**Kick-off: crawler crane model, about 1:50**

Our construction toys have trucks and loaders, but nothing that lifts. Retailers want a hand-worked lattice-boom crawler crane for children from eight years, to stand beside the 1:50 vehicles. It has no batteries. The child pushes it along, swings it round, sets the boom and winds a load up and down.

Volume is 50,000 a year.

What it has to do:

- Lift 50 g on the hook at any boom angle and in any swing direction, on a level table, without tipping.
- Hold both load and boom where the child lets go, with no catch to set.
- Move the boom through at least 40°, with no more than 5 N at its tip.
- Raise the hook at least 190 mm from the table with the boom at its steepest, in no more than 12 turns and with no more than 3 N at the fingers.
- Swing through a full circle.
- Run on tracks that go round when it is pushed, and don't just slide.

Limits:

- It must stand under a 320 mm shelf with the boom at its steepest.
- It ships fully assembled in our standard carton, 300 x 180 x 80 mm inside. The child must be able to get it ready for play without tools.
- Total mass is no more than 450 g.
- It is used indoors, on tables and floors, and gets rough handling. It must pass EN 71 for its age group, so no sharp points or edges within reach.

We are a mid-sized toy company with our own assembly hall and toolroom. Around us are the usual suppliers: presswork, turning, moulding in plastics and rubber, die casting, wire and bar work, plating, painting, printing, springs, cord and catalogue fasteners.

Please come back with a layout, the numbers behind it, and a verdict on each point above.

# The design

**What tips it over**

The hard requirement is 50 g at every angle and every swing. At 1:50 a body 3 m wide comes to about 60 mm, so the tracks can't stand far apart. I set them 53 mm between centres with 13 mm belts. The thin rubber can't carry the crane beyond the wheels, which are 4.8 mm wide, and that puts the tipping edge 29 mm from the slewing axis.

The boom's length follows from the lift and the shelf. With the head pulley 254 mm along the boom from the foot pin, and the boom at 70°, the top of the head stands about 281 mm high and the hook travels 217 mm. At 20° the hook hangs 271 mm from the slewing axis, or 242 mm outside the tipping edge. With 50 g on it, a 365 g crane needs its centre of gravity 50 x 242 / 365 = 33 mm inside that edge. That is 4 mm behind the slewing axis, with the boom stretched out. So the boom must be light, and the mass must sit low and at the back.

The boom is therefore ABS. In zinc it would look the same, but the four chords alone (about 5.5 mm² x 4 x 237 mm) would weigh 35 g against 5.5 g. Those extra 29 g act about 100 mm outside the edge and cost 12 g on the hook. The body shell is die-cast zinc, 2 mm thick over the engine house. In its tail stands a steel block, 12 x 50 x 25 mm and 118 g. I considered casting that weight into the shell, but zinc is lighter than steel and a 12 mm lump beside 2 mm walls would shrink and go porous. Sawn bar has neither problem. I estimate that the centre of gravity then lies 6 mm behind the slewing axis, so the crane tips at 365 x 35 / 242 = 53 g in the worst position, lowest boom over the side.

**A boom that stays put and still packs**

Friction in the foot pivot can't hold the boom. At 20° the hook load alone gives 0.49 N x 250 mm = 122 N·mm, which on a 2.5 mm pin needs about 98 N of rubbing force. A second winch for the boom would hold it, but it adds a drum, a line and a brake, and a line can't push the boom down.

I use a pair of struts between roof and boom. Their line of action passes 24 mm from the foot pin at the lowest boom, so the hook load needs 5.1 N. With the boom's own weight I estimate 7 N. Each strut is a 2 mm stainless rod sliding in an acetal barrel, gripped by a 7 mm length of silicone tube with a 1.5 mm bore. I estimate that the two hold 10 to 28 N together. At the top of that range the boom takes 28 x 34 / 254 = 3.7 N at the tip. The stroke is 26 mm. The closed struts stop the boom at 70°. At 20° the rods' heads stop on a step in the barrels, and a rib on the deck meets the boom.

Set square in the carton, the toy with a straight boom fits at no angle: it is about 332 mm long at 20°, and 281 x 188 mm at 70°. A boom 15 mm shorter would just go in at about 34°, with some 5 mm left for packing. I keep the length and fold the boom at the middle. Lugs on the lower chords overlap and take a screw on each side, and a sprung tongue on the upper face hooks over a barb. Lifting the tongue with a fingernail lets the upper section drop 101°. With the lower section at about 50° and the mast folded back, the crane measures about 265 x 150 x 71 mm, crank included.

A closed lattice box can't be moulded in one piece, because the core would be trapped. Each boom section is therefore an open channel, with bars flat on the inside so that the core draws upward and slides forming the side lattices. A flat lattice panel closes the top, held by two screws whose heads sink into bosses underneath.

**Hoist**

The drum lies across the roof, with a 6.2 mm core and 0.8 mm braided line. One turn lifts π x 7.0 = 22 mm, so 217 mm takes just under 10 turns. The main bay is 10.8 mm wide and takes 13 turns in one layer.

A ratchet would hold the load, but the child would have to release it to lower. Instead a greased O-ring is squeezed between shaft and housing: a 1.5 mm cord in a 1.3 mm gap, or 13 %. It has to hold 0.49 N x 3.5 mm = 1.7 N·mm. With a 9 mm crank throw I estimate 0.7 to 1.6 N at the fingers, most of it the ring's drag.

The line runs over a roller on the ladder mast and over the head pulley, under guards that keep it in place, and drops in one fall to the hook. Two stays run from the roof through the mast top to the head. Their path grows by roughly 50 mm as the boom comes down, so they are elastic cord. Stays and line press the mast's toes onto the boom's chords.

**Tracks and swivel**

Linked tracks would mean dozens of links and pins a side. A moulded rubber loop does the job with one piece. It is 1.2 mm thick so that it bends, and is stretched about 2.5 % over two acetal wheels. Horns 1.8 mm high run in the wheels' grooves and keep it on. The three carrier rollers on each side are fixed, and the belt slides over them.

The body rests on a ring 27 mm across. An 8 mm post on the deck passes through the chassis, and the swivel screw clamps a washer against the post's end. Tightening the screw therefore can't lock the joint, and 0.1 mm of end play remains. That lets the hook rock a little over 1 mm.

**Making it at 50,000 a year**

This volume pays for steel tools on every shaped piece. Chassis, deck, housing, boom and mast are ABS, self-coloured. Wheels, pulley, roller, crank and strut barrels are acetal, because they slide or turn. The shell is hot-chamber zinc, painted. Its louvres and door lines need slides, so they have 3° of draft, and one core pin forms both boom-lug holes in line. The hook is also zinc, with a blunt tip. Pivot pins are cold-headed steel, nickel plated and held by a knurl. Tapping screws (thirteen 2 x 6 and one 3.5 x 9.5), washer, E-clip, O-ring, tube and cord are bought.

**Order of assembly**

1. Tie the line to the drum. Fit crank, ring, drum and clip in the winch housing, and screw it to the shell.
2. Put in glazing and counterweight, then screw on the deck with the cab interior. The deck clamps the weight against the roof.
3. Pin the wheels, stretch the belts on, and join chassis and body with washer and screw.
4. Build the boom and pin it to the shell.
5. Lay the tubes in the barrels, press the rods through into their yoke, and pin the struts.
6. Fit roller and mast, tie the stays, reeve the line, and close the hook block round its knot.

**Check against the brief**

- 50 g at every angle and swing: to be tested. The estimate of 53 g leaves a margin of only 3 g, on a level table. If the test falls short, the steel block must grow, and the mass limit leaves 85 g for that.
- Load and boom hold when released: to be tested. Rubber friction scatters widely.
- Boom travel: met, 50° where 40° is asked. Tip force: estimated 1 to 3.7 N, to be tested.
- Lift: met, 217 mm in 9.9 turns, against 190 mm in 12. Finger force: to be tested.
- Full-circle swing: met. The swivel has no stop, and the cab step, the body's lowest part over the tracks, clears the belts by 0.9 mm.
- Tracks that run: to be tested. The loop is moulded as an oval, and some spring-back resists rolling.
- Shelf: met, 281 mm under 320 mm.
- Carton: met, about 265 x 150 x 71 mm in 300 x 180 x 80 mm, with the hook block laid under the boom.
- Ready without tools: met. The child swings the upper section up until the tongue snaps over its barb, and tips the mast forward.
- Mass: met, 365 g of the 450 g allowed.
- EN 71 and rough handling: to be tested, with drops first. If the glazing or the barrels' feet crack and leave sharp edges, their walls must be thickened before release.

Weak spots that remain:

- The barrels' feet and the glazing are only about 0.9 mm thick, while housing, panels and mast have solid spots of 4 mm or more that may sink.
- The mast pin's stiffness will vary with the moulding, though the mast stands on its toes either way.
- The lug core pin is slender, 2.5 mm across and about 30 mm long, and should be a replaceable insert.
- The fold shortens the toy but leaves it tall.
- The drum lies open on the roof.

design.py (build123d, millimetres) builds the pieces and their assembly, and ends with product, the parts list, where each made piece names the folder of its shop programs. Its other words: bodies: what moves as one, the first standing still; joins: how the copies of a body hold; joints: a tree, each at 0 in the pose drawn; after: joints that move first; holds_by: the pair that keeps a setting, or hand, or load; stops: copies that meet at the end of a range; loops: pins that close a linkage; couples: gears, screws, belts and cables; rolls: how it runs on the floor; cables: drawn only; order: each copy with the way it comes from, and how far; show: about six seconds of the product at work; along: threaded on before the wire is fixed; limbs: a latch, tab or flap that bends as part of its piece; carries: the load of its use; yearly: how many are made in a year; spec: the ratings, loads, sizes and flows of such a product. Part 1 of 2:

FILE: design.py
"""Die-cast toy crawler crane, about 1:50."""
from functools import cache
from math import atan2, cos, degrees, dist, pi, radians, sin, tan

from build123d import *


DRAFT = 1
LEAN = tan(radians(DRAFT))
WALL = 1.5
PIN, RUNNING, GLUED = 2, 2.3, 2.2
SNUG, FOOT_PLAY = 0.1, 0.15  # play of the pivots that carry the boom, and of its foot
TIGHT = 0.02  # a pin's rolled knurl stands 0.1 over its hole; the whole shank is drawn TIGHT over it
PIN_HEAD, PIN_HEAD_H, FOOT_PIN, FOOT_PIN_HEAD = 3.2, 0.8, 2.5, 4
SCREW, SCREW_L, CLEAR, SINK, SEAT = 2, 6, 2.3, 4.2, 1.3  # tapping screws and their holes
ZINC_PILOT, ABS_PILOT = 1.75, 1.6
LINE = 0.8

# Undercarriage
GAUGE, WHEEL_X, WHEEL_Z = 26.5, 37, 10
BELT_W, BELT_T, CLEAT, CLEATS, BELT_TOP = 13, 1.2, 0.9, 62, 21
HORN, HORN_W = 1.8, 1.6  # guide horns inside the belt run in a groove of the wheels
STRETCH = 0.8
BELT_R = WHEEL_Z - CLEAT - BELT_T
WHEEL_R, WHEEL_W = BELT_R + STRETCH, 4.8
THRUST_W, THRUST_GAP = 4, 0.2  # a rib inside each cheek takes the hub, and keeps the gate on the wheel's rim 0.6 clear
FRAME_IN, FRAME_FACE, FRAME_OUT, CHEEK = 21.5, 30.9, 31.5, 1.8
FRAME_END, FRAME_TOP, ROLLER_Z = 41.6, 15.5, 8
ROLLERS, CARRIERS = [side * x for side in (-1, 1) for x in (9, 15, 21, 27)], [-20, 0, 20]
CENTRE_HALF, CENTRE_Z0, CENTRE_Z1, RING = 19.3, 9.5, 22.5, 27.5
POST, POST_L, POST_TOP, END_PLAY, RIB = 8, 5, 31.3, 0.1, 1.3  # swivel post and the ribs round it
SWIVEL_SCREW, WASHER = (3.5, 9.5), (12, 4.3, 1)

# Body
DECK_Z, FLOOR_Z, ROOF_Z, CAB_Z = 26.5, 31.5, 55.5, 63
REAR, SIDE, FRONT, WELL, FOOT_LUG = -58, 31, 18, 12, 14.4
CAB_X, CAB_FRONT, CAB_IN, CAB_TAPER = 19, 32, 17, 28.6
SHELL_WALL, GROOVE, SLIDE_DRAFT = 2, 0.7, 3
WEIGHT, WEIGHT_X = (12, 50, 25), -47.6  # steel counterweight, clamped between deck and roof
WEIGHT_Z = ROOF_Z - SHELL_WALL - WEIGHT[2]
DOOR_LINES, HANDLES = [-32, -17, 3, 18.5], [(-47, -34.5), (-29.5, -19), (-14, -2.5), (4.5, 10.5)]
SCREW_X, SCREW_Y = (-36, 7), 21.5
BODY_SCREWS = [(x, side * SCREW_Y) for x in SCREW_X for side in (-1, 1)]
HANDLE_Z, SLAT, VENTS = 48, 1.5, [(-56, -50, 33.4, 14), (-14.2, -9.2, 35.7, 5)]  # x from, x to, lowest z, slats
INTERIOR_AT, INTERIOR_PEG = (15.4, -23.8), 4.6

# Winch: the drum lies across the roof, between the round gearbox and a bearing tube
WINCH_X, WINCH_Z, GEARBOX_Y = -23.5, 60.5, -15.5
CORE, FLANGE, DRUM_HALF = 6.2, 9.4, 8
CHEEK_Y, TUBE_D, TUBE_END = DRUM_HALF + 0.2, 7.2, 31
SHAFT, SHAFT_FLAT, SHAFT_TIP, THROW = 4, 1.5, 3, 9  # the crank is on the far side
CLIP, CLIP_D, CLIP_T, CLIP_Y = 2.3, 6, 0.6, -CHEEK_Y - WALL - 0.1  # E-clip DIN 6799, inside the gearbox
RING_ID, RING_CORD, RING_BORE, RING_DEEP = 3.8, 1.5, 6.6, 2.4  # an O-ring, squeezed 13 % onto the shaft and greased, is the brake
MUFFLER_Y, MUFFLER_D, MUFFLER_FEET, STACK_X, STACK_H, STACK_BEND = -12, 6.2, (-46.5, -38.8), -52, 5.8, 2.3
WINCH_SCREWS = [(MUFFLER_FEET[1], MUFFLER_Y), (WINCH_X - 5.4, 13), (WINCH_X + 5.4, 23)]
STAY_EAR = (-45, 2.7)

# Boom: x runs along it from the foot pin, z points to its upper face
FOOT, BOOM_ANGLE, BOOM_LOW, BOOM_HIGH = (21, 38.5), 52.5, 20, 70
STATIONS = [(0, 9, -1.8), (90, 11.5, -13.5), (160, 11.5, -13.5), (237, 4.5, -6.5)]  # x, half width, lower chord
TOP, JOINT, TIP = 2, 126, STATIONS[-1][0]
CHORD, BRACE, INNER = 2.8, 1.7, 0.9  # bars are flat inside so that the core draws
FOOT_PLATE, LUG_SPLIT, LUG_OUT, LUG_D, INNER_LUG_D = 31.5, 11.7, 14.2, 5.8, 4.8
LUG_IN, BUTT, FOLD = LUG_SPLIT - 0.15, 0.05, 101  # the upper section folds down on its lugs for packing
LOWER_CUPS, UPPER_CUPS = [28, 116], [141.5, 230]
CATCH_ROOT, CATCH_X, CATCH_HALF, CATCH_T, BARB, BARB_HALF = 119, 135, 6, 1.4, 1.1, 2.8  # a sprung tongue keeps the boom straight
KEY, KEY_IN = 2.3, 9  # the panels bear on the sections' end posts, which pass the tongue's pull to the chords
MAST_PIVOT, YOKE_PIVOT, YOKE_HALF, YOKE_LUG = (28, 6.8), (82.5, 7.5), 10, 12.5
PULLEY_AT, GUIDE_AT = (254, -15.5), (-19.3, 2.6)  # the guide pin is placed from the pulley, level
HEAD_IN, HEAD_OUT, CAP_IN, CAP_OUT = 4.7, 6, 6.15, 7.8
PULLEY_R, PULLEY_ROOT, PULLEY_W = 7, 5.4, 8.2
STAY_HOLE = (-36, 2.7)

# Mast and struts
MAST_LEAN, MAST_IN, MAST_OUT = 9.2, 8, 9.8
MAST_RUNG, MAST_ROLLER, MAST_BAR, MAST_H, MAST_HOLE = 47.5, 66, 74, 80, (3.5, 77.8)
ROLLER_R, ROLLER_ROOT, ROLLER_W = 4.8, 3.8, 2 * MAST_IN - 0.6
STRUT_BASE, STRUT_Y, SLEEVE_D, EYE_D, EYE_W = (-6, 58.6), 5, 5.2, 5.8, 5.6
ROD, SOCKET, COLLAR, COLLAR_D = 2, 9.5, 10, 5.6
ROD_HEAD, ROD_STOP, ROD_TIP, SOCKET_DEEP = 2.6, 38, 1.4, 6  # the head stops on a step in the barrel; the knurled tip is thinner than the bush's bore
BUSH_BORE, BUSH_D, BUSH_L = 1.5, 3.5, 7  # a rubber bush in each barrel's collar grips the rod

# Hook block
BLOCK_Z, BLOCK_H, BLOCK_T, SHANK = 151.5, 25, 3.8, 2.6
BLOCK_SIDE = [(7.2, 0), (11.5, -7.7), (4.6, -BLOCK_H)]

BOOM = Location((FOOT[0], 0, FOOT[1]), (0, -BOOM_ANGLE, 0))


def on_boom(x, z, angle=BOOM_ANGLE):
    a = radians(angle)
    return FOOT[0] + x * cos(a) - z * sin(a), FOOT[1] + x * sin(a) + z * cos(a)


def strut_length(angle):
    return dist(STRUT_BASE, on_boom(*YOKE_PIVOT, angle))


def strut_slope(angle):
    x, z = on_boom(*YOKE_PIVOT, angle)
    return degrees(atan2(z - STRUT_BASE[1], x - STRUT_BASE[0]))


SLEEVE_L = strut_length(BOOM_HIGH) - SOCKET
ROD_L = strut_length(BOOM_LOW) - ROD_STOP - SOCKET + SOCKET_DEEP
STRUT_HALF = STRUT_Y + EYE_W / 2
PINS = {"Wheel pin": FRAME_OUT - FRAME_IN, "Yoke pin": 2 * YOKE_LUG, "Roller pin": 2 * MAST_OUT, "Cross pin": 15}


def rod(a, b, d):
    way = Vector(b) - Vector(a)
    return Solid.make_cylinder(d / 2, way.length, Plane(a, z_dir=way))


def cross(x, z, y0, y1, d):
    """A round bar or hole along y."""
    return rod((x, y0, z), (x, y1, z), d)


def post(x, y, z0, z1, d, angle=DRAFT):
    """A drafted boss or core pin, d across at z0."""
    h = abs(z1 - z0)
    return Solid.make_cone(d / 2, d / 2 - h * tan(radians(angle)), h, Plane((x, y, z0), z_dir=(0, 0, z1 - z0)))


def pilot(x, y, z, way, d=ABS_PILOT):
    """The cored hole of a tapping screw that passes through a seat first."""
    return post(x, y, z, z + way * (SCREW_L - SEAT + 0.7), d + 0.1)


def drafted(face, z0, z1, angle=DRAFT):
    """The plan at z0, narrowing toward z1."""
    with BuildPart() as body:
        with BuildSketch(Plane.XY.offset(z0)):
            add(face)
        extrude(amount=z1 - z0, dir=(0, 0, 1))
        if angle:
            draft(body.faces().filter_by(Plane.XY, reverse=True), Plane((0, 0, z0), z_dir=(0, 0, z1 - z0)), angle)
    return body.part


def outline(*points):
    area = sum(a[0] * b[1] - b[0] * a[1] for a, b in zip(points, points[1:] + points[:1]))
    return Face(Wire.make_polygon(points if area > 0 else points[::-1]))


def oblong(x0, x1, y0, y1):
    return outline((x0, y0), (x1, y0), (x1, y1), (x0, y1))


def block(x0, x1, y0, y1, z0, z1, angle=DRAFT):
    return drafted(oblong(x0, x1, y0, y1), z0, z1, angle)


def across(face, y0, y1):
    """A side view (x, z), extruded from y0 to y1."""
    with BuildPart() as body:
        with BuildSketch(Plane.XZ.offset(-y0)):
            add(face)
        extrude(amount=y1 - y0, dir=(0, 1, 0))
    return body.part


def lathed(*points):
    """Points (x, radius), revolved about x."""
    with BuildPart() as body:
        with BuildSketch():
            add(outline(*points))
        revolve(axis=Axis.X)
    return body.part


def lug(x, z, base, foot, y0, y1, d=5):
    """An eye at (x, z) that stands on the level base."""
    with BuildSketch() as eye:
        with Locations((x, z)):
            Circle(d / 2)
        Polygon((x - foot, base), (x + foot, base), (x + 0.46 * d, z + 0.19 * d), (x - 0.46 * d, z + 0.19 * d), align=None)
    return across(eye.sketch, y0, y1)


def both(shape):
    return [shape, shape.mirror(Plane.XZ)]


def centre_room():
    with BuildPart() as room:
        half = CENTRE_HALF - WALL
        add(block(-half, half, -half, half, CENTRE_Z0 - 1, CENTRE_Z1 - WALL))
        add(block(-half, half, -FRAME_IN + 0.3, FRAME_IN - 0.3, CENTRE_Z0 - 1, FRAME_TOP))
        add(post(0, 0, CENTRE_Z1 - WALL, DECK_Z - WALL - 0.3, RING - 2 * WALL))
    return room.part


def make_chassis():
    with BuildSketch() as cheek:
        Polygon((-FRAME_END, FRAME_TOP), (0.05 - FRAME_END, 13), (-39.6, 4.8), (-30.7, 4.8), (-30.5, ROLLER_Z), (30.5, ROLLER_Z), (30.7, 4.8), (39.6, 4.8), (FRAME_END - 0.05, 13), (FRAME_END, FRAME_TOP), align=None)
        Polygon((-5.4, ROLLER_Z), (-5, 4.4), (5, 4.4), (5.4, ROLLER_Z), align=None)
        with Locations([(x, ROLLER_Z) for x in ROLLERS]):
            Circle(2.4)
    with BuildPart() as frame:
        add(across(cheek.sketch, FRAME_IN, FRAME_FACE))
        add(block(-50, 50, FRAME_IN, FRAME_OUT + 1, FRAME_TOP, 0), mode=Mode.INTERSECT)
        add(block(-50, 50, FRAME_IN + CHEEK - 0.25, FRAME_OUT - CHEEK + 0.25, 0, FRAME_TOP), mode=Mode.SUBTRACT)
        slot = WHEEL_W / 2 + THRUST_GAP
        for y0, y1 in ((FRAME_IN + 1, GAUGE - slot), (GAUGE + slot, FRAME_OUT - 1)):  # thrust ribs
            add([block(x - THRUST_W / 2, x + THRUST_W / 2, y0, y1, FRAME_TOP, WHEEL_Z - 3) for x in (-WHEEL_X, WHEEL_X)])
        add(block(-28.5, 28.5, FRAME_IN, FRAME_FACE, FRAME_TOP, FRAME_TOP + WALL))
        for x in (-10.5, 10.5):
            add(block(x - 4, x + 4, FRAME_IN + 0.5, FRAME_FACE - 0.5, FRAME_TOP + 1, 18.7, 10))
        for x in CARRIERS:  # fixed rollers that arch the belt, parted for its horns
            z = BELT_TOP + STRETCH - 1.7 - (0.9 if x else 0)
            for y0, y1 in ((FRAME_IN + 0.3, GAUGE - HORN_W), (GAUGE + HORN_W, FRAME_FACE)):
                add(lug(x, z, FRAME_TOP + 1, 2, 0, FRAME_OUT, 3.4) & block(-50, 50, y0, y1, FRAME_TOP, DECK_Z))
            add(cross(x, z, FRAME_FACE - 0.2, FRAME_OUT, 2.8))
        add(across(outline((0.2 - FRAME_END, FRAME_TOP), (-39.8, 7.6), (-31.5, 7.6), (-29.5, 9.6), (29.5, 9.6), (31.5, 7.6), (39.8, 7.6), (FRAME_END - 0.2, FRAME_TOP)), FRAME_FACE, FRAME_OUT))
        add(across(oblong(-3.3, 3.3, 5.2, 9.6), FRAME_FACE, FRAME_OUT - 0.2))
        for x in ROLLERS:
            add(cross(x, ROLLER_Z - 0.4, FRAME_FACE, FRAME_OUT - 0.2, 3.2))
            add(cross(x, ROLLER_Z - 0.4, FRAME_FACE, FRAME_OUT, 1.3), mode=Mode.SUBTRACT)
        for side in (-1, 1):  # track tensioners
            add([rod((side * x0, FRAME_OUT - 0.3, 13.2), (side * x1, FRAME_OUT - 0.3, 13.2), d) & across(oblong(-50, 50, 0, 20), FRAME_OUT, 40) for x0, x1, d in ((18, 26, 2.6), (26, 29, 1.6))])
            add(across(oblong(side * 22.5, side * 25, 9.6, 10.7), FRAME_FACE, FRAME_OUT), mode=Mode.SUBTRACT)
            add(cross(side * WHEEL_X, WHEEL_Z, FRAME_IN - 1, FRAME_OUT, PIN), mode=Mode.SUBTRACT)
    with BuildPart() as chassis:
        add(block(-CENTRE_HALF, CENTRE_HALF, -FRAME_IN - 0.5, FRAME_IN + 0.5, FRAME_TOP, CENTRE_Z0))
        add(block(-CENTRE_HALF, CENTRE_HALF, -FRAME_IN - 0.5, FRAME_IN + 0.5, FRAME_TOP, FRAME_TOP + WALL))
        add(block(-CENTRE_HALF, CENTRE_HALF, -CENTRE_HALF, CENTRE_HALF, FRAME_TOP, CENTRE_Z1))
        add(post(0, 0, CENTRE_Z1, DECK_Z, RING))
        add(both(frame.part))
        add([centre_room(), post(0, 0, DECK_Z, DECK_Z - 0.3, RING - 5)], mode=Mode.SUBTRACT)
        add(post(0, 0, DECK_Z - 1, DECK_Z - POST_L + END_PLAY, WASHER[0]))  # swivel bearing and its ribs
        add([Rot(0, 0, turn) * block(1 - RING / 2, RING / 2 - 1, -RIB / 2, RIB / 2, DECK_Z - 1, CENTRE_Z1 - 0.6) for turn in (0, 60, 120)])
        add(post(0, 0, DECK_Z, CENTRE_Z0, POST + 0.25), mode=Mode.SUBTRACT)
    return chassis.part


def make_wheel():
    """Two rims, with the groove for the belt's horns between them."""
    root, groove = BELT_R - HORN - 0.2, HORN_W / 2 + 0.2
    half = [(groove, root), (groove + 0.2, WHEEL_R), (WHEEL_W / 2, WHEEL_R), (WHEEL_W / 2, root - 1.3), (0.8, root - 1.5), (0.8, 2.5), (WHEEL_W / 2, 2.4), (WHEEL_W / 2, RUNNING / 2)]
    return lathed(*half, *((-x, r) for x, r in half[::-1]))


def belt_loop(grow):
    """The inside of a belt, arched over the carrier rollers, grown outward."""
    rise = BELT_TOP - WHEEL_Z - BELT_R
    a, r = 2 * atan2(rise, WHEEL_X), BELT_R + grow
    x, y = WHEEL_X + r * sin(a), r * cos(a)
    with BuildSketch() as loop:
        with BuildLine():
            Line((-WHEEL_X, -r), (WHEEL_X, -r))
            ThreePointArc((WHEEL_X, -r), (WHEEL_X + r, 0), (x, y))
            ThreePointArc((x, y), (0, r + rise), (-x, y))
            ThreePointArc((-x, y), (-WHEEL_X - r, 0), (-WHEEL_X, -r))
        make_face()
    return loop.face()


def make_belt():  # moulded as an oval instead of a round ring, and thin enough to roll
    path = belt_loop(BELT_T).outer_wire()
    links = [Location(path @ t, (0, 0, degrees(atan2((path % t).Y, (path % t).X)))) for t in (k / CLEATS for k in range(CLEATS))]
    with BuildPart() as belt:
        with BuildSketch():
            add(belt_loop(BELT_T))
            with Locations(links):
                Rectangle(2, 2 * CLEAT)
            add(belt_loop(0), mode=Mode.SUBTRACT)
        extrude(amount=BELT_W / 2, both=True)
        with BuildSketch(), Locations(links[::2]), Locations((0, BELT_T / 2)):
            Trapezoid(3, BELT_T / 2 + HORN, 72, align=(Align.CENTER, Align.MIN))
        extrude(amount=HORN_W / 2, both=True)
    return belt.part


def plan(points, inset, corner):
    with BuildSketch() as sketch:
        add(outline(*points))
        if inset:
            offset(amount=-inset, kind=Kind.INTERSECTION)
        if corner:
            fillet(sketch.vertices(), corner)
    return sketch.face()


def deck_plan(inset):
    return plan([(REAR, -SIDE), (CAB_X, -SIDE), (CAB_FRONT, -CAB_TAPER), (CAB_FRONT, -CAB_IN), (CAB_FRONT - 1, 7), (25, WELL + 3), (FRONT, WELL + 3), (FRONT, SIDE), (REAR, SIDE)], inset, 1.5)


def deck_room():
    return drafted(deck_plan(4), FLOOR_Z, DECK_Z + WALL, 2)


def step_recess():
    return across(outline((21.3, FLOOR_Z - 1.7), (22.4, 26), (28.6, 26), (29.7, FLOOR_Z - 1.7)), -SIDE - 20, -SIDE + 2.6)


def weight_room(z0, z1):
    """Round the counterweight at z0, opening toward z1."""
    x, y = WEIGHT[0] / 2 + 0.15, WEIGHT[1] / 2 + 0.35
    return block(WEIGHT_X - x, WEIGHT_X + x, -y, y, z0, z1, -2)


def make_deck():
    under, step = FLOOR_Z - 1.7, [(19.5, FLOOR_Z), (21.5, 24.8), (29.5, 24.8), (31.5, FLOOR_Z)]
    with BuildPart() as deck:
        add([drafted(deck_plan(0), FLOOR_Z, under), drafted(deck_plan(2.5), under, DECK_Z, 2)])
        for x in (-55 + 11.5 * k for k in range(7)):  # gussets under the walkways
            with BuildPart(mode=Mode.PRIVATE) as gusset:
                with BuildSketch(Plane.YZ.offset(x)):
                    Polygon((SIDE - 3, under), (SIDE - 3, DECK_Z), (SIDE - 2, DECK_Z), (SIDE - 0.2, under), align=None)
                extrude(amount=1.4)
                add(block(x, x + 1.4, 0, 40, under, DECK_Z), mode=Mode.INTERSECT)
            add(both(gusset.part))
        add(across(outline(*step), -SIDE, -SIDE + 5) & block(0, 40, -SIDE, -SIDE + 5, FLOOR_Z, 20))  # cab step
        add([step_recess(), deck_room()], mode=Mode.SUBTRACT)
        front = WEIGHT_X + WEIGHT[0] / 2 + RIB + 0.3
        add(block(REAR + 3, front, 3 - SIDE, SIDE - 3, DECK_Z + 1, FLOOR_Z))  # the counterweight's pocket, with two crush ribs in its floor
        add(weight_room(DECK_Z + WALL, FLOOR_Z), mode=Mode.SUBTRACT)
        add(both(block(REAR + 3, front - 0.5, 9.5, 10.5, DECK_Z + 1, WEIGHT_Z, 10)))
        add([post(0, 0, DECK_Z, DECK_Z - POST_L, POST), post(0, 0, DECK_Z, POST_TOP, POST - 0.5)])  # swivel post
        add(post(0, 0, DECK_Z + 1, POST_TOP, RING) - post(0, 0, POST_TOP, DECK_Z, RING - 2 * RIB))  # ribs tie it to a hoop over the slewing ring, and to the walls
        for turn, x0, x1 in ((0, front - 0.5, 28), (90, 3 - SIDE, SIDE - 3), (45, 0.7 - RING / 2, RING / 2 - 0.7), (135, 0.7 - RING / 2, RING / 2 - 0.7)):
            add(Rot(0, 0, turn) * block(x0, x1, -RIB / 2, RIB / 2, DECK_Z + 1, POST_TOP))
        add(post(0, 0, DECK_Z - POST_L, POST_TOP, 0.82 * SWIVEL_SCREW[0], 0.5), mode=Mode.SUBTRACT)
        for x, y in BODY_SCREWS:
            add(post(x, y, DECK_Z + 1, FLOOR_Z, SINK + 2.8))
            add([post(x, y, DECK_Z, FLOOR_Z - SEAT, SINK + 0.2), rod((x, y, DECK_Z), (x, y, FLOOR_Z), CLEAR)], mode=Mode.SUBTRACT)
        peg = (INTERIOR_AT[0] + INTERIOR_PEG, INTERIOR_AT[1])
        add(post(*peg, DECK_Z + 1, FLOOR_Z, 4.6))  # socket of the cab interior
        add(rod((*peg, FLOOR_Z - 3), (*peg, FLOOR_Z), GLUED), mode=Mode.SUBTRACT)
        add([block(27.6, 29.8, -6, 6, FLOOR_Z, 40), *both(block(24, 28, 4, 5.6, DECK_Z + 1, 35))])  # the boom's lower stop
        stop = across(outline((0, belly(0) - BRACE / 2), (20, belly(20) - BRACE / 2), (20, 10), (0, 10)), -WELL, WELL)
        add(Location((FOOT[0], 0, FOOT[1]), (0, -BOOM_LOW, 0)) * stop, mode=Mode.SUBTRACT)
    return deck.part


def make_counterweight():
    with BuildPart() as weight:
        Box(*WEIGHT, align=(Align.CENTER, Align.CENTER, Align.MIN))
    return weight.part


def hood(inset):
    points = [(REAR, -SIDE), (25, -SIDE), (25, -WELL), (0, -WELL), (0, WELL), (25, WELL), (25, SIDE), (REAR, SIDE)]
    with BuildPart() as body:
        add(drafted(plan(points, inset, 1.5), FLOOR_Z, ROOF_Z))
        with BuildSketch(Plane.XZ):
            with BuildLine():
                TangentArc((FRONT - inset, FLOOR_Z), (FRONT - 4 - inset, ROOF_Z - inset), tangent=(-2 * LEAN, 1))
                Polyline((FRONT - 4 - inset, ROOF_Z - inset), (REAR, ROOF_Z - inset), (REAR, FLOOR_Z), (FRONT - inset, FLOOR_Z))
            make_face()
        extrude(amount=SIDE + 1, both=True, mode=Mode.INTERSECT)
    return body.part

def cab(inset):
    with BuildPart() as body:
        add(drafted(plan([(6, -SIDE), (CAB_X, -SIDE), (CAB_X + 1.5 * (CAB_FRONT - CAB_X), -SIDE + 1.5 * (SIDE - CAB_TAPER)), (38.5, -CAB_IN), (6, -CAB_IN)], inset, 0), FLOOR_Z, CAB_Z + 1))
        with BuildSketch(Plane.XZ) as side:
            with BuildLine():
                TangentArc((CAB_FRONT, FLOOR_Z - 4), (CAB_FRONT - 2.5, CAB_Z), tangent=(-LEAN, 1))
                Polyline((CAB_FRONT - 2.5, CAB_Z), (22, CAB_Z - 0.8), (17.5, ROOF_Z), (10, ROOF_Z), (9, FLOOR_Z - 4), (CAB_FRONT, FLOOR_Z - 4))
            make_face()
            if inset:
                offset(amount=-inset, kind=Kind.INTERSECTION)
            fillet(side.vertices().sort_by(Axis.Y)[-2:], max(2.2 - inset, 0.5))
        extrude(amount=SIDE + 1, mode=Mode.INTERSECT)
    return body.part


def recess(face, deep):
    """A side view (x, z), sunk into the near side with draft for the slide."""
    return Rot(90, 0, 0) * drafted(face, SIDE, SIDE - deep, SLIDE_DRAFT)


def cab_windows():
    with BuildPart() as front:
        with BuildSketch(Plane.YZ.offset(CAB_FRONT)):
            with Locations((-22.9, 47)):
                RectangleRounded(8.1, 25.6, 1)
        extrude(amount=-6, taper=SLIDE_DRAFT)
    return front.part, recess(plan([(20.6, 56), (23.3, 60.2), (27.4, 60.6), (28, 56)], 0, 0.6), 4.5)


@cache
def shell_room():
    room = hood(SHELL_WALL)
    return room.fillet(0.8, room.edges().group_by(Axis.Z)[-1]) + cab(WALL)


def louvre(x0, x1, z, high):
    """A slot in the near side, with a sloping sill."""
    y = (z - FLOOR_Z) * LEAN - SIDE
    with BuildPart() as slot:
        with BuildSketch(Plane.YZ.offset(x0)):
            add(outline((y - GROOVE / 2, z - high / 2 - 0.25), (y + GROOVE, z - high / 2 + 0.5), (y + GROOVE, z + high), (y - GROOVE / 2, z + high)))
        extrude(amount=x1 - x0)
        add(recess(oblong(x0, x1, z - 2 * high, z + high / 2), SHELL_WALL), mode=Mode.INTERSECT)
    return slot.part


def foot_bore():
    """One core pin forms the holes of both boom lugs, in line."""
    return cross(*FOOT, -FOOT_LUG - 1, FOOT_LUG + 1, FOOT_PIN)


def winch_seats():
    return [hole for x, y in WINCH_SCREWS for hole in (post(x, y, ROOF_Z - 3, ROOF_Z - SEAT, SINK + 0.1), rod((x, y, ROOF_Z - 3), (x, y, ROOF_Z), CLEAR))]


def make_shell():
    slots = [louvre(x0, x1, HANDLE_Z, 1.5) for x0, x1 in HANDLES]
    slots += [louvre(x0, x1, z + k * SLAT, 0.85) for x0, x1, z, count in VENTS for k in range(count)]
    skin = block(REAR, CAB_FRONT, -SIDE + GROOVE, SIDE - GROOVE, FLOOR_Z, ROOF_Z)
    seams = [recess(oblong(x - 0.25, x + 0.25, FLOOR_Z - 1, ROOF_Z - 1), SHELL_WALL) - skin for x in DOOR_LINES]
    x0, x1, z, count = VENTS[1]
    frame = [oblong(x0 - gap, x1 + gap, z - gap - 0.5, z + (count - 1) * SLAT + gap + 0.4) for gap in (1.2, 0.7)]
    seams.append(recess(frame[0] - frame[1], SHELL_WALL) - skin)
    with BuildPart() as shell:
        add([hood(0), cab(0)])
        fillet([e for e in shell.edges() if e.bounding_box().min.Z > ROOF_Z - 0.01 and abs(e.center().Y) > SIDE - 1 and e.center().X < 10], 0.8)
        add(block(-50.5, -47.5, -28.5, -25.5, ROOF_Z - 1, 59, 2))  # beacon
        boom_lug = outline((FRONT - 6, FLOOR_Z), (FOOT[0] + 3.9, FLOOR_Z), (FOOT[0] + 3.5, FOOT[1] + 2.5), (FRONT - 6, FOOT[1] + 9.5))
        add(both(across(boom_lug, 0, SIDE) & block(0, 40, WELL, FOOT_LUG + 0.1, FLOOR_Z, ROOF_Z)))
        add(lug(*STRUT_BASE, ROOF_Z - 1, 3.2, -3, 3) & block(-20, 10, -2, 2, ROOF_Z - 1, CAB_Z))  # strut lug
        add([shell_room(), *cab_windows(), recess(oblong(21, 22.2, 37.5, 40.5), 1.2)], mode=Mode.SUBTRACT)  # with the door's handle
        add([cut for slot in seams + slots for cut in both(slot)], mode=Mode.SUBTRACT)
        add(both(block(REAR + 1, SCREW_X[0], SCREW_Y - 1, SCREW_Y + 1, ROOF_Z - 1, 45) - weight_room(WEIGHT_Z + WEIGHT[2], FLOOR_Z)))  # cradles of the counterweight
        for x, y in BODY_SCREWS:
            add(post(x, y, ROOF_Z - 1, FLOOR_Z, 4.9))
            add(pilot(x, y, FLOOR_Z, 1, ZINC_PILOT), mode=Mode.SUBTRACT)
        add([cross(*STRUT_BASE, -3, 3, PIN + SNUG), foot_bore(), *winch_seats()], mode=Mode.SUBTRACT)
    return shell.part


def make_glazing():
    with BuildPart() as glazing:
        add(cab(WALL + 0.1))
        add(block(19.6, 50, -40, 0, FLOOR_Z, 70), mode=Mode.INTERSECT)
        add(cab(WALL + 1), mode=Mode.SUBTRACT)
    return glazing.part


def make_interior():
    with BuildPart() as interior:
        add([block(-4, 8.8, -3.3, 3.3, 0, 1.2), block(-4, 3, -3.3, 3.3, 0, 8), block(-3.8, -2, -3, 3, 8, 18)])  # floor, seat, back
        add([block(6.4, 8.4, -2.5, 2.5, 0, 11), *both(post(7.4, 1.5, 11, 13.5, 1.1))])  # console and levers
        add(block(-2.7, 1.7, -2, 2, 0, 6.7), mode=Mode.SUBTRACT)
        add(rod((INTERIOR_PEG, 0, 0), (INTERIOR_PEG, 0, -2.8), PIN))
    return interior.part


WINCH = Location((WINCH_X, 0, 0), (0, 0, 90))  # x along the drum's axis, in the housing


def winch_bore():
    """The shaft's bearing, and the brake ring's gland with its lead-in."""
    floor, r = TUBE_END - RING_DEEP, RING_BORE / 2
    return WINCH * lathed((CHEEK_Y, 0), (CHEEK_Y, SHAFT / 2 + 0.08), (floor, SHAFT / 2 + 0.26), (floor, r), (TUBE_END - 0.6, r), (TUBE_END, r + 0.3), (TUBE_END, 0))


def arch(x, y0, y1, d):
    """A round-topped room along y, open below."""
    return cross(x, 0, y0, y1, d) + across(outline((x - d / 2, 0), (x - d / 2 - 0.1, -6), (x + d / 2 + 0.1, -6), (x + d / 2, 0)), y0, y1)


def housing_rooms():
    """Cored from below: the gearbox, the bearing in its inner wall, and the muffler."""
    return [arch(WINCH_X, GEARBOX_Y + 1, -CHEEK_Y - WALL, CLIP_D + 1), arch(WINCH_X, -CHEEK_Y - WALL, -CHEEK_Y, SHAFT_TIP + 0.2),
            *(block(x0, x1, MUFFLER_Y - 1.6, MUFFLER_Y + 1.6, -6, 1.3) for x0, x1 in ((STACK_X + 0.2, MUFFLER_FEET[0] - 1), (MUFFLER_FEET[0] + 1, MUFFLER_FEET[1] - 2.2), (MUFFLER_FEET[1] + 2.2, -30)))]


def make_winch_housing():
    roof, r, tube, gland = ROOF_Z - WINCH_Z, MUFFLER_D / 2, TUBE_D / 2, RING_BORE / 2 + 1.4
    with BuildPart() as housing:
        with BuildLine(Plane.XZ.offset(-MUFFLER_Y)):  # exhaust stack
            FilletPolyline((STACK_X, 0), (STACK_X, STACK_H), (STACK_X - 6, STACK_H), radius=STACK_BEND)
        with BuildSketch(), Locations((STACK_X, MUFFLER_Y)):
            Circle(2)
        sweep()
        add(Pos(0, MUFFLER_Y) * lathed((-54.6, 0), (-54.4, r - 0.8), (-53.6, r), (-35.6, r), (-35.4, r + 0.7), (-33.2, r + 0.7), (-33, r - 0.2), (WINCH_X, r - 0.2), (WINCH_X, 0)))  # muffler
        add(block(MUFFLER_FEET[0] - 1.6, MUFFLER_FEET[0] + 1.6, MUFFLER_Y - 2, MUFFLER_Y + 2, 0, roof))
        add(WINCH * lathed((GEARBOX_Y - 1.2, 0), (GEARBOX_Y - 1, 3.2), (GEARBOX_Y, 3.3), (GEARBOX_Y + 0.2, -roof), (-CHEEK_Y - 0.1, -roof), (-CHEEK_Y, 0)))
        add(block(WINCH_X - 1.3, WINCH_X + 1.3, GEARBOX_Y + 0.6, -CHEEK_Y - 1, 3, 6.3, 5))
        add(WINCH * lathed((CHEEK_Y, 0), (CHEEK_Y + 0.1, -roof), (CHEEK_Y + WALL, -roof), (CHEEK_Y + WALL + 0.1, tube), (TUBE_END - 5, tube), (TUBE_END - 4, gland), (TUBE_END - 0.05, gland), (TUBE_END, 0)))
        with BuildSketch():  # a bar ties muffler and tube together; the stays are knotted under it
            with BuildLine():
                bar = FilletPolyline((STAY_EAR[0], MUFFLER_Y), (STAY_EAR[0], WINCH_SCREWS[1][1]), WINCH_SCREWS[1], radius=6)
            trace(bar, 3.6)
            with Locations((STAY_EAR[0], 0)), GridLocations(0, 2 * STAY_EAR[1], 1, 2):
                Circle(0.6, mode=Mode.SUBTRACT)
        extrude(amount=1.1, both=True)
        add([post(x, y, 0, z, 4.6) for x, y in WINCH_SCREWS for z in (roof, 1.6)])
        add([winch_bore(), *housing_rooms(), rod((STACK_X - 6, MUFFLER_Y, STACK_H), (STACK_X - 2.5, MUFFLER_Y, STACK_H), 2), *(pilot(x, y, roof, 1) for x, y in WINCH_SCREWS)], mode=Mode.SUBTRACT)
    return housing.part


def keyed(x0, x1, play=0):
    """The length of the shaft that has a flat, or with play its hole."""
    return rod((x0, 0, 0), (x1, 0, 0), SHAFT + 2 * play) - across(oblong(x0, x1, -SHAFT, SHAFT), SHAFT_FLAT + play, SHAFT)


def make_drum():
    end, r, rim = DRUM_HALF, CORE / 2, FLANGE / 2
    with BuildPart() as drum:
        add(lathed((-end, 0), (-end, rim), (1 - end, rim), (1.1 - end, r), (3 - end, r), (3.1 - end, rim), (4 - end, rim), (4.1 - end, r), (end - 1.1, r), (end - 1, rim), (end, rim), (end, 0)))
        add(block(2.8 - end, 4.3 - end, -0.6, 0.6, r + 0.2, rim + 1, -5), mode=Mode.SUBTRACT)  # the line is tied round the narrow bay, and leaves it by this notch
        add(keyed(-end, end, 0.08), mode=Mode.SUBTRACT)
    return drum.part


def make_crank():  # in one piece with the shaft
    hub, tip, groove = TUBE_END + 0.1, SHAFT_TIP / 2, CLIP_Y - CLIP_T - 0.05
    with BuildPart() as crank:
        with BuildSketch(Plane.YZ.offset(hub)):
            Circle(4)
            with Locations((0, -THROW / 2)):
                SlotCenterToCenter(THROW, 4.6, rotation=90)
        extrude(amount=2)
        add(Pos(0, 0, -THROW) * lathed((hub, 0), (hub, 1.6), (hub + 2, 1.6), (hub + 6.6, 2), (hub + 7.2, 1.4), (hub + 7.2, 0)))
        add([rod((hub, 0, 0), (CHEEK_Y, 0, 0), SHAFT), keyed(0.5 - DRUM_HALF, CHEEK_Y)])
        add(lathed((0.5 - DRUM_HALF, 0), (0.5 - DRUM_HALF, tip), (CLIP_Y, tip), (CLIP_Y, CLIP / 2), (groove, CLIP / 2), (groove, tip), (groove - 1.2, tip), (groove - 2, tip - 0.5), (groove - 2, 0)))
    return crank.part


def station(x, column):
    a, b = next((a, b) for a, b in zip(STATIONS, STATIONS[1:]) if x <= b[0] or b is STATIONS[-1])
    return a[column] + (b[column] - a[column]) * (x - a[0]) / (b[0] - a[0])


def belly(x):
    return station(x, 2)


def upper(x, side=1):
    """On the centre line of an upper chord."""
    return Vector(x, side * station(x, 1), TOP)


def lower(x, side=1):
    return Vector(x, side * (station(x, 1) - (TOP - belly(x)) * LEAN), belly(x))


def kinks(x0, x1):
    return [x0, *(s[0] for s in STATIONS if x0 < s[0] < x1), x1]


def run(section, points):
    """A bar of one section (y, z) along a kinked line."""
    return [Solid.extrude(Pos(a) * (Plane.YZ * section), b - a) for a, b in zip(points, points[1:])]


def boom_plan(x0, x1, inset):
    edge = [(x, station(x, 1) - inset) for x in kinks(x0, x1)]
    return outline(*edge, *((x, -y) for x, y in edge[::-1]))


def boom_room(x0, x1):
    """Between the flat inner faces of the two side lattices."""
    return drafted(boom_plan(x0, x1, INNER - 20 * LEAN), TOP + 20, TOP - 30)


def brace(a, b):
    way = (b - a).normalized()
    out = (Vector(0, 1, 0) - way * way.Y).normalized()
    with BuildSketch(Plane(a + way * 0.4 - out * 1.2, x_dir=out, z_dir=way)) as section:
        SlotCenterToCenter(2, BRACE)
    return Solid.extrude(section.sketch.face(), b - a - way * 0.8)


def side_lattice(x0, x1, braces):
    """The +y side: two chords, and braces given as (x on the upper chord, x on the lower)."""
    with BuildPart() as side:
        for chord, inward in ((upper, Align.MAX), (lower, Align.MIN)):
            with BuildSketch(mode=Mode.PRIVATE) as section:
                Circle(CHORD / 2)
                Rectangle(2, CHORD / 2, align=(Align.MAX, inward))
            add(run(section.face(), [chord(x) for x in kinks(x0, x1)]))
        add([brace(upper(a), lower(b)) for a, b in braces])
    return side.part


def zigzag(*nodes):
    """Pairs from nodes that lie in turn on the first chord and on the second."""
    return [(a, b)[::-1 if k % 2 else 1] for k, (a, b) in enumerate(zip(nodes, nodes[1:]))]


def cup_seat(x):
    return belly(x) + 0.3


def floor_plate(x0, x1):
    plate = across(outline((x0, belly(x0) - BRACE / 2), (x1, belly(x1) - BRACE / 2), (x1, belly(x1) + BRACE / 2), (x0, belly(x0) + BRACE / 2)), -WELL, WELL)
    return plate & drafted(boom_plan(x0 - 1, x1 + 1, 0.2), TOP, -20)


def cross_tie(x, pivot_x):
    """Joins the two eyes at a section's end, and takes the gate."""
    return across(oblong(x, x + BRACE, belly(pivot_x) - BRACE / 2, belly(pivot_x) + BRACE / 2), -8.4, 8.4)


def end_post(x0, x1):
    return block(x0, x1, KEY_IN - 0.25, station(JOINT, 1) - 0.2, belly(JOINT), TOP + 0.8)


def cups(places):
    """Round bosses in the underside, and the holes that sink a screw's head in each."""
    bosses = [post(x, 0, belly(x), z, 6.4) for x in places for z in (belly(x) - 1.7, cup_seat(x) + SEAT)]
    holes = [h for x in places for h in (post(x, 0, belly(x) - 3, cup_seat(x), SINK + 0.1), rod((x, 0, belly(x)), (x, 0, cup_seat(x) + SEAT), CLEAR))]
    return bosses, holes


def joint_relief():
    z, r = belly(JOINT), INNER_LUG_D / 2 + 0.15
    return cross(JOINT, z, 0, LUG_SPLIT, 2 * r) + across(outline((JOINT - r, z), (JOINT - r - 0.1, z - 4), (JOINT + r + 0.1, z - 4), (JOINT + r, z)), 0, LUG_SPLIT)


def lower_boom_holes():
    z = belly(JOINT)
    return [cross(0, 0, 0, 20, FOOT_PIN + FOOT_PLAY), cross(*YOKE_PIVOT, YOKE_HALF - 1, 20, PIN), cross(JOINT, z, LUG_SPLIT, 20, SCREW + SNUG) + cross(JOINT, z, LUG_SPLIT + SEAT, 20, SINK - 0.2)]


def make_lower_boom():
    end, z = JOINT - BUTT, belly(JOINT)
    braces = [*zigzag(35, 41.5, 47.5, 56, 62.5, 73, 81.5, 87.5), (89.5, 89.5), (95.5, 95.5), (106, 97.5), (106, 114.5), (116.3, 116.3), (123, 118), (end - 1, end - 1)]
    with BuildPart() as side:
        add(side_lattice(0, end, braces))
        web = across(outline((0, TOP), (0, belly(0)), (FOOT_PLATE, belly(FOOT_PLATE)), (FOOT_PLATE, TOP)), 0, WELL)
        add([web & drafted(boom_plan(-1, 40, -0.5), TOP, -20), cross(0, 0, 7, WELL - 0.2, 7.4)])
        add([lug(*YOKE_PIVOT, TOP, 4.5, 9, 11.8), cross(*YOKE_PIVOT, 11, YOKE_LUG, 4.2), cross(JOINT, z, LUG_SPLIT, LUG_OUT, LUG_D)])
        add(across(outline((end - 6, z), (end - 3.6, z - 3), (end - 2, z - 3), (end, z), (end, z + 4.6), (end - 2, z + 4.6)), 9, LUG_SPLIT + 0.6))  # gusset, with a heel that stops the fold
        add(boom_room(-10, JOINT + 10), mode=Mode.SUBTRACT)
        add(end_post(JOINT - KEY - 0.2, end))
    bosses, holes = cups(LOWER_CUPS)
    with BuildPart() as boom:
        add(both(side.part))
        add([rod(lower(a, -1), lower(b), BRACE) for a, b in [(41, 48), (58, 50), (62, 77), (88.5, 88.5), (95.5, 95.5), (112, 98), (121.3, 121.3)]])
        add([floor_plate(5, FOOT_PLATE + 1), floor_plate(114, 118), cross_tie(-4, 0), *bosses])
        add([*holes, *(h for hole in [joint_relief(), *lower_boom_holes()] for h in both(hole))], mode=Mode.SUBTRACT)
    return boom.part


HEAD = Location((*PULLEY_AT, 0), (0, 0, -BOOM_ANGLE))  # the head's level side view, in the boom's


def cap_side(grow=0):
    """Side view of the boom head about its pulley, with the scalloped lower edge."""
    with BuildSketch() as side:
        add(outline((-33, 2.2 - grow), (2.5 + grow, 2.2 - grow), (2.5 + grow, 4.6 + 5 * grow), (-33, 4.6 + 5 * grow)))
        add(oblong(-3.4 - grow, 0, 0, 3))
        for x, z, r in [(-29.5, 3, 2.7), (-24, 2.3, 3.2), (*GUIDE_AT, 3), (-7.7, 2.2, 2.6), (0, 0, 3.4)]:
            with Locations((x, z)):
                Circle(r + grow)
    return side.sketch


def head_cheek():
    with BuildSketch() as cheek:
        add(outline((TIP + 0.3, 6.4), (TIP + 0.3, -11.7), (TIP + 1.8, -11.7), (TIP + 2.5, -10.3), (252.5, -18.1), (256.2, -13.5), (246.4, 3), (TIP + 1.5, 6.4)))
        with Locations(HEAD), Locations((0, 0), GUIDE_AT):
            Circle(3)
    return cheek.sketch


def head_room():
    return block(TIP - 10, 280, -HEAD_IN - 0.3, HEAD_IN + 0.3, 20, -30, 0.7)


def head_holes(y0, y1, d):
    return [cross(p.X, p.Y, y0, y1, d) for p in ((HEAD * Pos(at)).position for at in ((0, 0, 0), (*GUIDE_AT, 0)))]


def make_upper_boom():
    start, z = JOINT + BUTT, belly(JOINT)
    braces = [(start + 1, start + 1), (129.5, 136), (141, 141), (147, 138), (147.5, 158.5), *((b, a) for a, b in zigzag(167.5, 176.5, 185, 193.5, 200.5, 207, 213.5, 220, 226, 231.5)), (233.5, 233.5)]
    with BuildPart() as side:
        add(side_lattice(start, TIP + 0.6, braces))
        add(boom_room(JOINT - 10, TIP + 10), mode=Mode.SUBTRACT)
        add(end_post(start, JOINT + KEY + 0.2))
        add(cross(JOINT, z, LUG_IN, 20, LUG_D + 0.4), mode=Mode.SUBTRACT)
        y, r = LUG_SPLIT + SEAT - SCREW_L - 0.4, INNER_LUG_D / 2
        add(Location((JOINT, 0, z), (0, 0, 90)) * lathed((y, 0), (y, r), (LUG_IN - 0.3, r), (LUG_IN, r - 0.5), (LUG_IN, 0)))  # inner lug, with a lead-in
    with BuildSketch() as rim:
        add(outline((TIP + 1.1, 5), (TIP + 1.3, -8.4), (252, -16.5), (246, 3)))
        add(HEAD * cap_side(1.2), mode=Mode.SUBTRACT)
        add([oblong(TIP, TIP + 5, 3.2, 8), oblong(249.8, 253, -19, -15.2)])  # the rim's feather ends are cut back
    with BuildPart() as cheek:
        add([across(head_cheek(), 3, HEAD_OUT), across(head_cheek() - HEAD * cap_side(0.2) - rim.sketch, HEAD_OUT, CAP_OUT - 0.6)])
        add([head_room(), across(outline((239, -0.8), (241.3, -3.6), (239, -6)), 0, 10), *head_holes(0, 10, PIN + SNUG)], mode=Mode.SUBTRACT)
    bosses, holes = cups(UPPER_CUPS)
    with BuildPart() as boom:
        add([*both(side.part), *both(cheek.part)])
        add(across(outline((TIP + 0.2, 3), (TIP - 0.1, belly(TIP)), (TIP + 0.2, -11.7), (TIP + 1.8, -11.7), (TIP + 2.5, -10.3), (246.3, -14.4), (246.2, -12.8), (TIP + 1.8, -8.3), (TIP + 1.5, 3)), -5.2, 5.2))
        add([rod(lower(a, -1), lower(b), BRACE) for a, b in [(139, 130.5), (145, 158), (161.3, 161.3), (176, 164), (178, 188), (201, 190), (203, 208), (218, 210), (220, 224.5)]])
        add([floor_plate(139.5, 143.5), floor_plate(228, 232), cross_tie(JOINT - 3, JOINT), *bosses])
        add([*holes, *both(cross(JOINT, z, 6, 20, ABS_PILOT))], mode=Mode.SUBTRACT)
    return boom.part


PANEL_TOP = TOP + 0.8


def panel(x0, x1, nodes, plates, screws):
    """The flat lattice that closes a section's upper face, with a post for each screw."""
    inset = INNER + 1.1
    rail = lambda x, side: upper(x, side) - Vector(0, side * inset, 0)
    with BuildPart() as lattice:
        for side in (-1, 1):
            add(run(Face(Wire.make_circle(0.9)), [rail(x, side) for x in kinks(x0, x1)]))
        add([rod(rail(a, -1), rail(b, 1), 1.5) for a, b in zigzag(*nodes)])
        add([drafted(boom_plan(a, b, inset), 2 * TOP - PANEL_TOP, PANEL_TOP, 0) for a, b in plates])
        for x in screws:
            add(post(x, 0, TOP, cup_seat(x) + SEAT, 4.4))
            add(pilot(x, 0, cup_seat(x) + SEAT, 1), mode=Mode.SUBTRACT)
    return lattice.part


CATCH_UNDER = TOP - CATCH_T / 2
CATCH_LIP = [(CATCH_X + 2, TOP), (CATCH_X + 5, TOP + 2.6)]  # turned up for a fingernail


def make_lower_panel():
    (x0, z0), (x1, z1), t = *CATCH_LIP, CATCH_T / 2
    with BuildPart() as lattice:
        add(panel(16, JOINT - KEY, (35, 48, 61, 74, 87, 99, 111), [(16, 33), (86, 94), (110, JOINT - KEY)], LOWER_CUPS))
        add(both(lug(*MAST_PIVOT, TOP, 4.2, 0, MAST_IN - 0.25, 5) & block(0, 50, MAST_IN - 3.3, 20, TOP, 20)))
        add([cross(*MAST_PIVOT, -MAST_IN, MAST_IN, PIN), block(CATCH_ROOT, JOINT, -CATCH_HALF - 1.2, CATCH_HALF + 1.2, 0, 2 * TOP, 0)], mode=Mode.SUBTRACT)
        add(across(outline((CATCH_ROOT, z0 - t), (x0 + 0.4, z0 - t), (x1, z1 - t), (x1, z1 + t), (x1 - 0.4, z1 + t), (x0 - 0.4, z0 + t), (CATCH_ROOT, z0 + t)), -CATCH_HALF, CATCH_HALF))
        add(block(CATCH_X - 5, CATCH_X, -BARB_HALF - 0.3, BARB_HALF + 0.3, 0, 2 * TOP, 0), mode=Mode.SUBTRACT)  # the tongue's window
    return lattice.part


def catch_recess():
    return block(JOINT, CATCH_X + 4.2, -CATCH_HALF - 0.3, CATCH_HALF + 0.3, CATCH_UNDER - 0.2, 2 * TOP, -2)

def make_upper_panel():
    start, top = JOINT + KEY, CATCH_UNDER + BARB
    with BuildPart() as lattice:
        add(panel(start, TIP - 0.4, (147, 160, 172, 184, 195, 205, 214, 222), [(start, 146), (160.5, 163), (226, TIP - 0.4)], UPPER_CUPS))
        add(block(start, CATCH_X + 5.7, -CATCH_HALF - 2.2, CATCH_HALF + 2.2, TOP, -0.9))  # shelf under the tongue, with the barb
        add(catch_recess(), mode=Mode.SUBTRACT)
        add(across(outline((CATCH_X - 4.6, TOP - 1), (CATCH_X - 0.02, TOP - 1), (CATCH_X - 0.02, top), (CATCH_X - 1.2, top)), -BARB_HALF, BARB_HALF))
    return lattice.part


def guard(start, end):
    """Side view of a strip that arches over the pulley between two angles."""
    with BuildSketch() as strip:
        with BuildLine():
            arc = CenterArc((0, 0), PULLEY_R + 1.1, start, end - start)
        SlotArc(arc, 1.3)
    return strip.face()


def cap_bridges():
    """Side views of the rear cross bar and the two rope guards."""
    return [oblong(-33, -30, 2.9, 4.6),
            outline((-19.2, 9), (-19.1, 6.1), (-17.8, 6.1), (-17.6, 9), (-15.4, 9.2), (-14, 8.5), (-13.4, 9.6), (-15.2, 10.7), (-18.6, 10.6)),
            guard(73, 94)]


def cap_room():
    return block(-60, 30, -CAP_IN, CAP_IN, 15, -30, -0.6)


def cap_holes():
    return [cross(x, z, CAP_OUT - PINS["Cross pin"] - 0.4, 30, PIN) for x, z in ((0, 0), GUIDE_AT)]


def make_boom_head():
    with BuildPart() as head:
        add([across(face, -CAP_OUT, CAP_OUT) for face in (cap_side(), oblong(-19.2, -16, 4, 9.4), oblong(-1, 2.4, 4, 8))])
        add([cross(x, z, -CAP_OUT - 0.5, -CAP_OUT, 4.6) for x, z in ((0, 0), GUIDE_AT)])
        add(cap_room(), mode=Mode.SUBTRACT)
        add([across(face, -CAP_OUT, CAP_OUT) for face in cap_bridges()])
        add(across(outline((-38.4, 1.5), (-38.4, 0.2), (-37.4, 0.2), (-33.8, 2.9), (-32, 2.9), (-32, 4.6), (-34.4, 4.6)), -4.6, 4.6))  # tab for the stays
        add(across(guard(12, 70), -2, 2) & block(0, 12, -1.6, 1.6, 0, 10))  # keeps the line in its groove
        add([*cap_holes(), *both(rod((*STAY_HOLE, -2), (*STAY_HOLE, 6), 1.2))], mode=Mode.SUBTRACT)
    return head.part


def sheave(width, rim, root, grooves):
    """A grooved roller about x."""
    pitch = (width - 1) / grooves
    edge = [(-width / 2 + 0.5 + pitch * k + dx, r) for k in range(grooves) for dx, r in ((0.4, rim), (0.7, root), (pitch - 0.7, root), (pitch - 0.4, rim))]
    return lathed((-width / 2, RUNNING / 2), (-width / 2, rim), *edge, (width / 2, rim), (width / 2, RUNNING / 2))


def make_pulley():
    with BuildPart() as pulley:
        add(sheave(PULLEY_W, PULLEY_R, PULLEY_ROOT, 3))
        pocket = lathed((0.7, 2.5), (0.7, 3.9), (PULLEY_W / 2, 4), (PULLEY_W / 2, 2.4))
        add([pocket, pocket.mirror(Plane.YZ)], mode=Mode.SUBTRACT)
    return pulley.part


def make_mast_roller():
    return sheave(ROLLER_W, ROLLER_R, ROLLER_ROOT, 5)


def make_mast():
    y, w = (MAST_IN + MAST_OUT) / 2, MAST_OUT - MAST_IN
    with BuildPart() as mast:
        for z0, z1, deep in ((0, 22, 2.6), (22, 24, 3.8), (24, MAST_H - 1, 3.2)):
            with BuildSketch(Plane.XY.offset(z0)), GridLocations(0, 2 * y, 1, 2):
                RectangleRounded(deep, w, 0.7)
            extrude(amount=z1 - z0)
        add([part for z in (0, MAST_ROLLER, MAST_BAR) for part in both(cross(0, z, MAST_IN, MAST_OUT, 5))])
        rung = lathed((0, 0), (0, 1.2), (MAST_IN - 3, 1.2), (MAST_IN, 1.55), (y, 1.55), (y, 0))  # flared into the legs
        add([*both(Location((0, 0, MAST_RUNG), (0, 0, 90)) * rung), cross(0, MAST_BAR, -y, y, 4.2)])
        add([cross(0, MAST_BAR, k - 0.5, k + 0.5, 5.2) for k in (-5.7, -1.9, 1.9, 5.7)])  # dummy sheaves
        with BuildSketch(Plane.YZ):
            with Locations((0, MAST_H)):
                RectangleRounded(2 * MAST_OUT - 0.4, MAST_H - MAST_BAR, 1.2, align=(Align.CENTER, Align.MAX))
            with Locations((0, MAST_HOLE[1])), GridLocations(2 * MAST_HOLE[0], 0, 2, 1):
                Circle(0.7, mode=Mode.SUBTRACT)
        extrude(amount=0.8, both=True)
        rest = TOP + CHORD / 2 - MAST_PIVOT[1]  # toes stand on the boom's chords
        add(both(Rot(0, MAST_LEAN - BOOM_ANGLE, 0) * across(outline((-1.2, -1.6), (3, rest), (4.6, rest), (3.2, 2.4)), MAST_IN, MAST_OUT)))
        add([*(cross(0, z, -20, 20, PIN) for z in (0, MAST_ROLLER)), *both(cross(0, MAST_BAR, MAST_IN - 2, 20, PIN))], mode=Mode.SUBTRACT)
    return mast.part


BUSH_X = SLEEVE_L - COLLAR + WALL


def bush_pocket():
    """Open on the upper side, where the bush is laid in."""
    x0, x1, r = BUSH_X, BUSH_X + BUSH_L, BUSH_D / 2
    return rod((x0, STRUT_Y, 0), (x1, STRUT_Y, 0), BUSH_D) + across(oblong(x0, x1, 0, 4), STRUT_Y - r, STRUT_Y + r)


def barrel_bores():
    """From the step: back to the open foot for the rod's head, and forward to the mouth for its shank."""
    return [Location((ROD_STOP, STRUT_Y, 0), (0, 90, 0)) * post(0, 0, 0, x - ROD_STOP, d + 0.15, -0.5) for x, d in ((-EYE_D, ROD_HEAD), (SLEEVE_L + 1, ROD))]


def make_strut_sleeves(drilled=True):
    r, collar = SLEEVE_D / 2, COLLAR_D / 2
    with BuildPart() as sleeves:
        add(both(Pos(0, STRUT_Y) * lathed((0, 0), (0, r), (SLEEVE_L - COLLAR - 0.5, r), (SLEEVE_L - COLLAR, collar), (SLEEVE_L, collar), (SLEEVE_L, 0))))
        add(both(cross(0, 0, STRUT_HALF - EYE_W, STRUT_HALF, EYE_D)))
        add(cross(SLEEVE_L - 6, 0, -STRUT_Y + 2, STRUT_Y - 2, 2.6))
        add([h for hole in (*barrel_bores(), bush_pocket()) for h in both(hole)], mode=Mode.SUBTRACT)
        if drilled:
            add(cross(0, 0, -20, 20, PIN), mode=Mode.SUBTRACT)
    return sleeves.part


def make_strut_yoke():
    socket = Location((0, STRUT_Y, -SOCKET), (0, -90, 0)) * lathed((0, 0), (0, ROD / 2), (1, ROD_TIP / 2), (SOCKET_DEEP + 0.4, ROD_TIP / 2), (SOCKET_DEEP + 0.4, 0))
    with BuildPart() as yoke:
        add(cross(0, 0, -YOKE_HALF, YOKE_HALF, 4.8))
        add(both(post(0, STRUT_Y, 0, -SOCKET, 4.7)))
        add([*both(socket), cross(0, 0, -20, 20, PIN + SNUG)], mode=Mode.SUBTRACT)
    return yoke.part


def pin_profile(length, d=PIN, head=PIN_HEAD, tip=None):
    r, t = (d + TIGHT) / 2, ((tip or d) + TIGHT) / 2
    taper = [(t, SOCKET_DEEP - 1 - length), (r, SOCKET_DEEP - length)] if tip else []
    return [(0, -length), (t - 0.2, -length), (t, 0.4 - length), *taper, (r, 0), (head / 2, 0), (head / 2, PIN_HEAD_H - 0.4), (head / 2 - 0.5, PIN_HEAD_H), (0, PIN_HEAD_H)]


def make_pin(*sizes):
    with BuildPart() as pin:
        with BuildSketch(Plane.XZ):
            add(outline(*pin_profile(*sizes)))
        revolve(axis=Axis.Z)
    return pin.part


def make_foot_pin():
    return make_pin(2 * FOOT_LUG, FOOT_PIN, FOOT_PIN_HEAD)


def make_strut_rod():
    return make_pin(ROD_L, ROD, ROD_HEAD, ROD_TIP)


def block_face(inset):
    return plan([*BLOCK_SIDE, *((-x, y) for x, y in BLOCK_SIDE[::-1])], inset, max(1 - inset, 0.4))


def block_notches():
    return [cross(0, 0, -2, 0, LINE + 0.3), cross(0, 0, -BLOCK_H, -BLOCK_H + 2, SHANK + 0.25)]
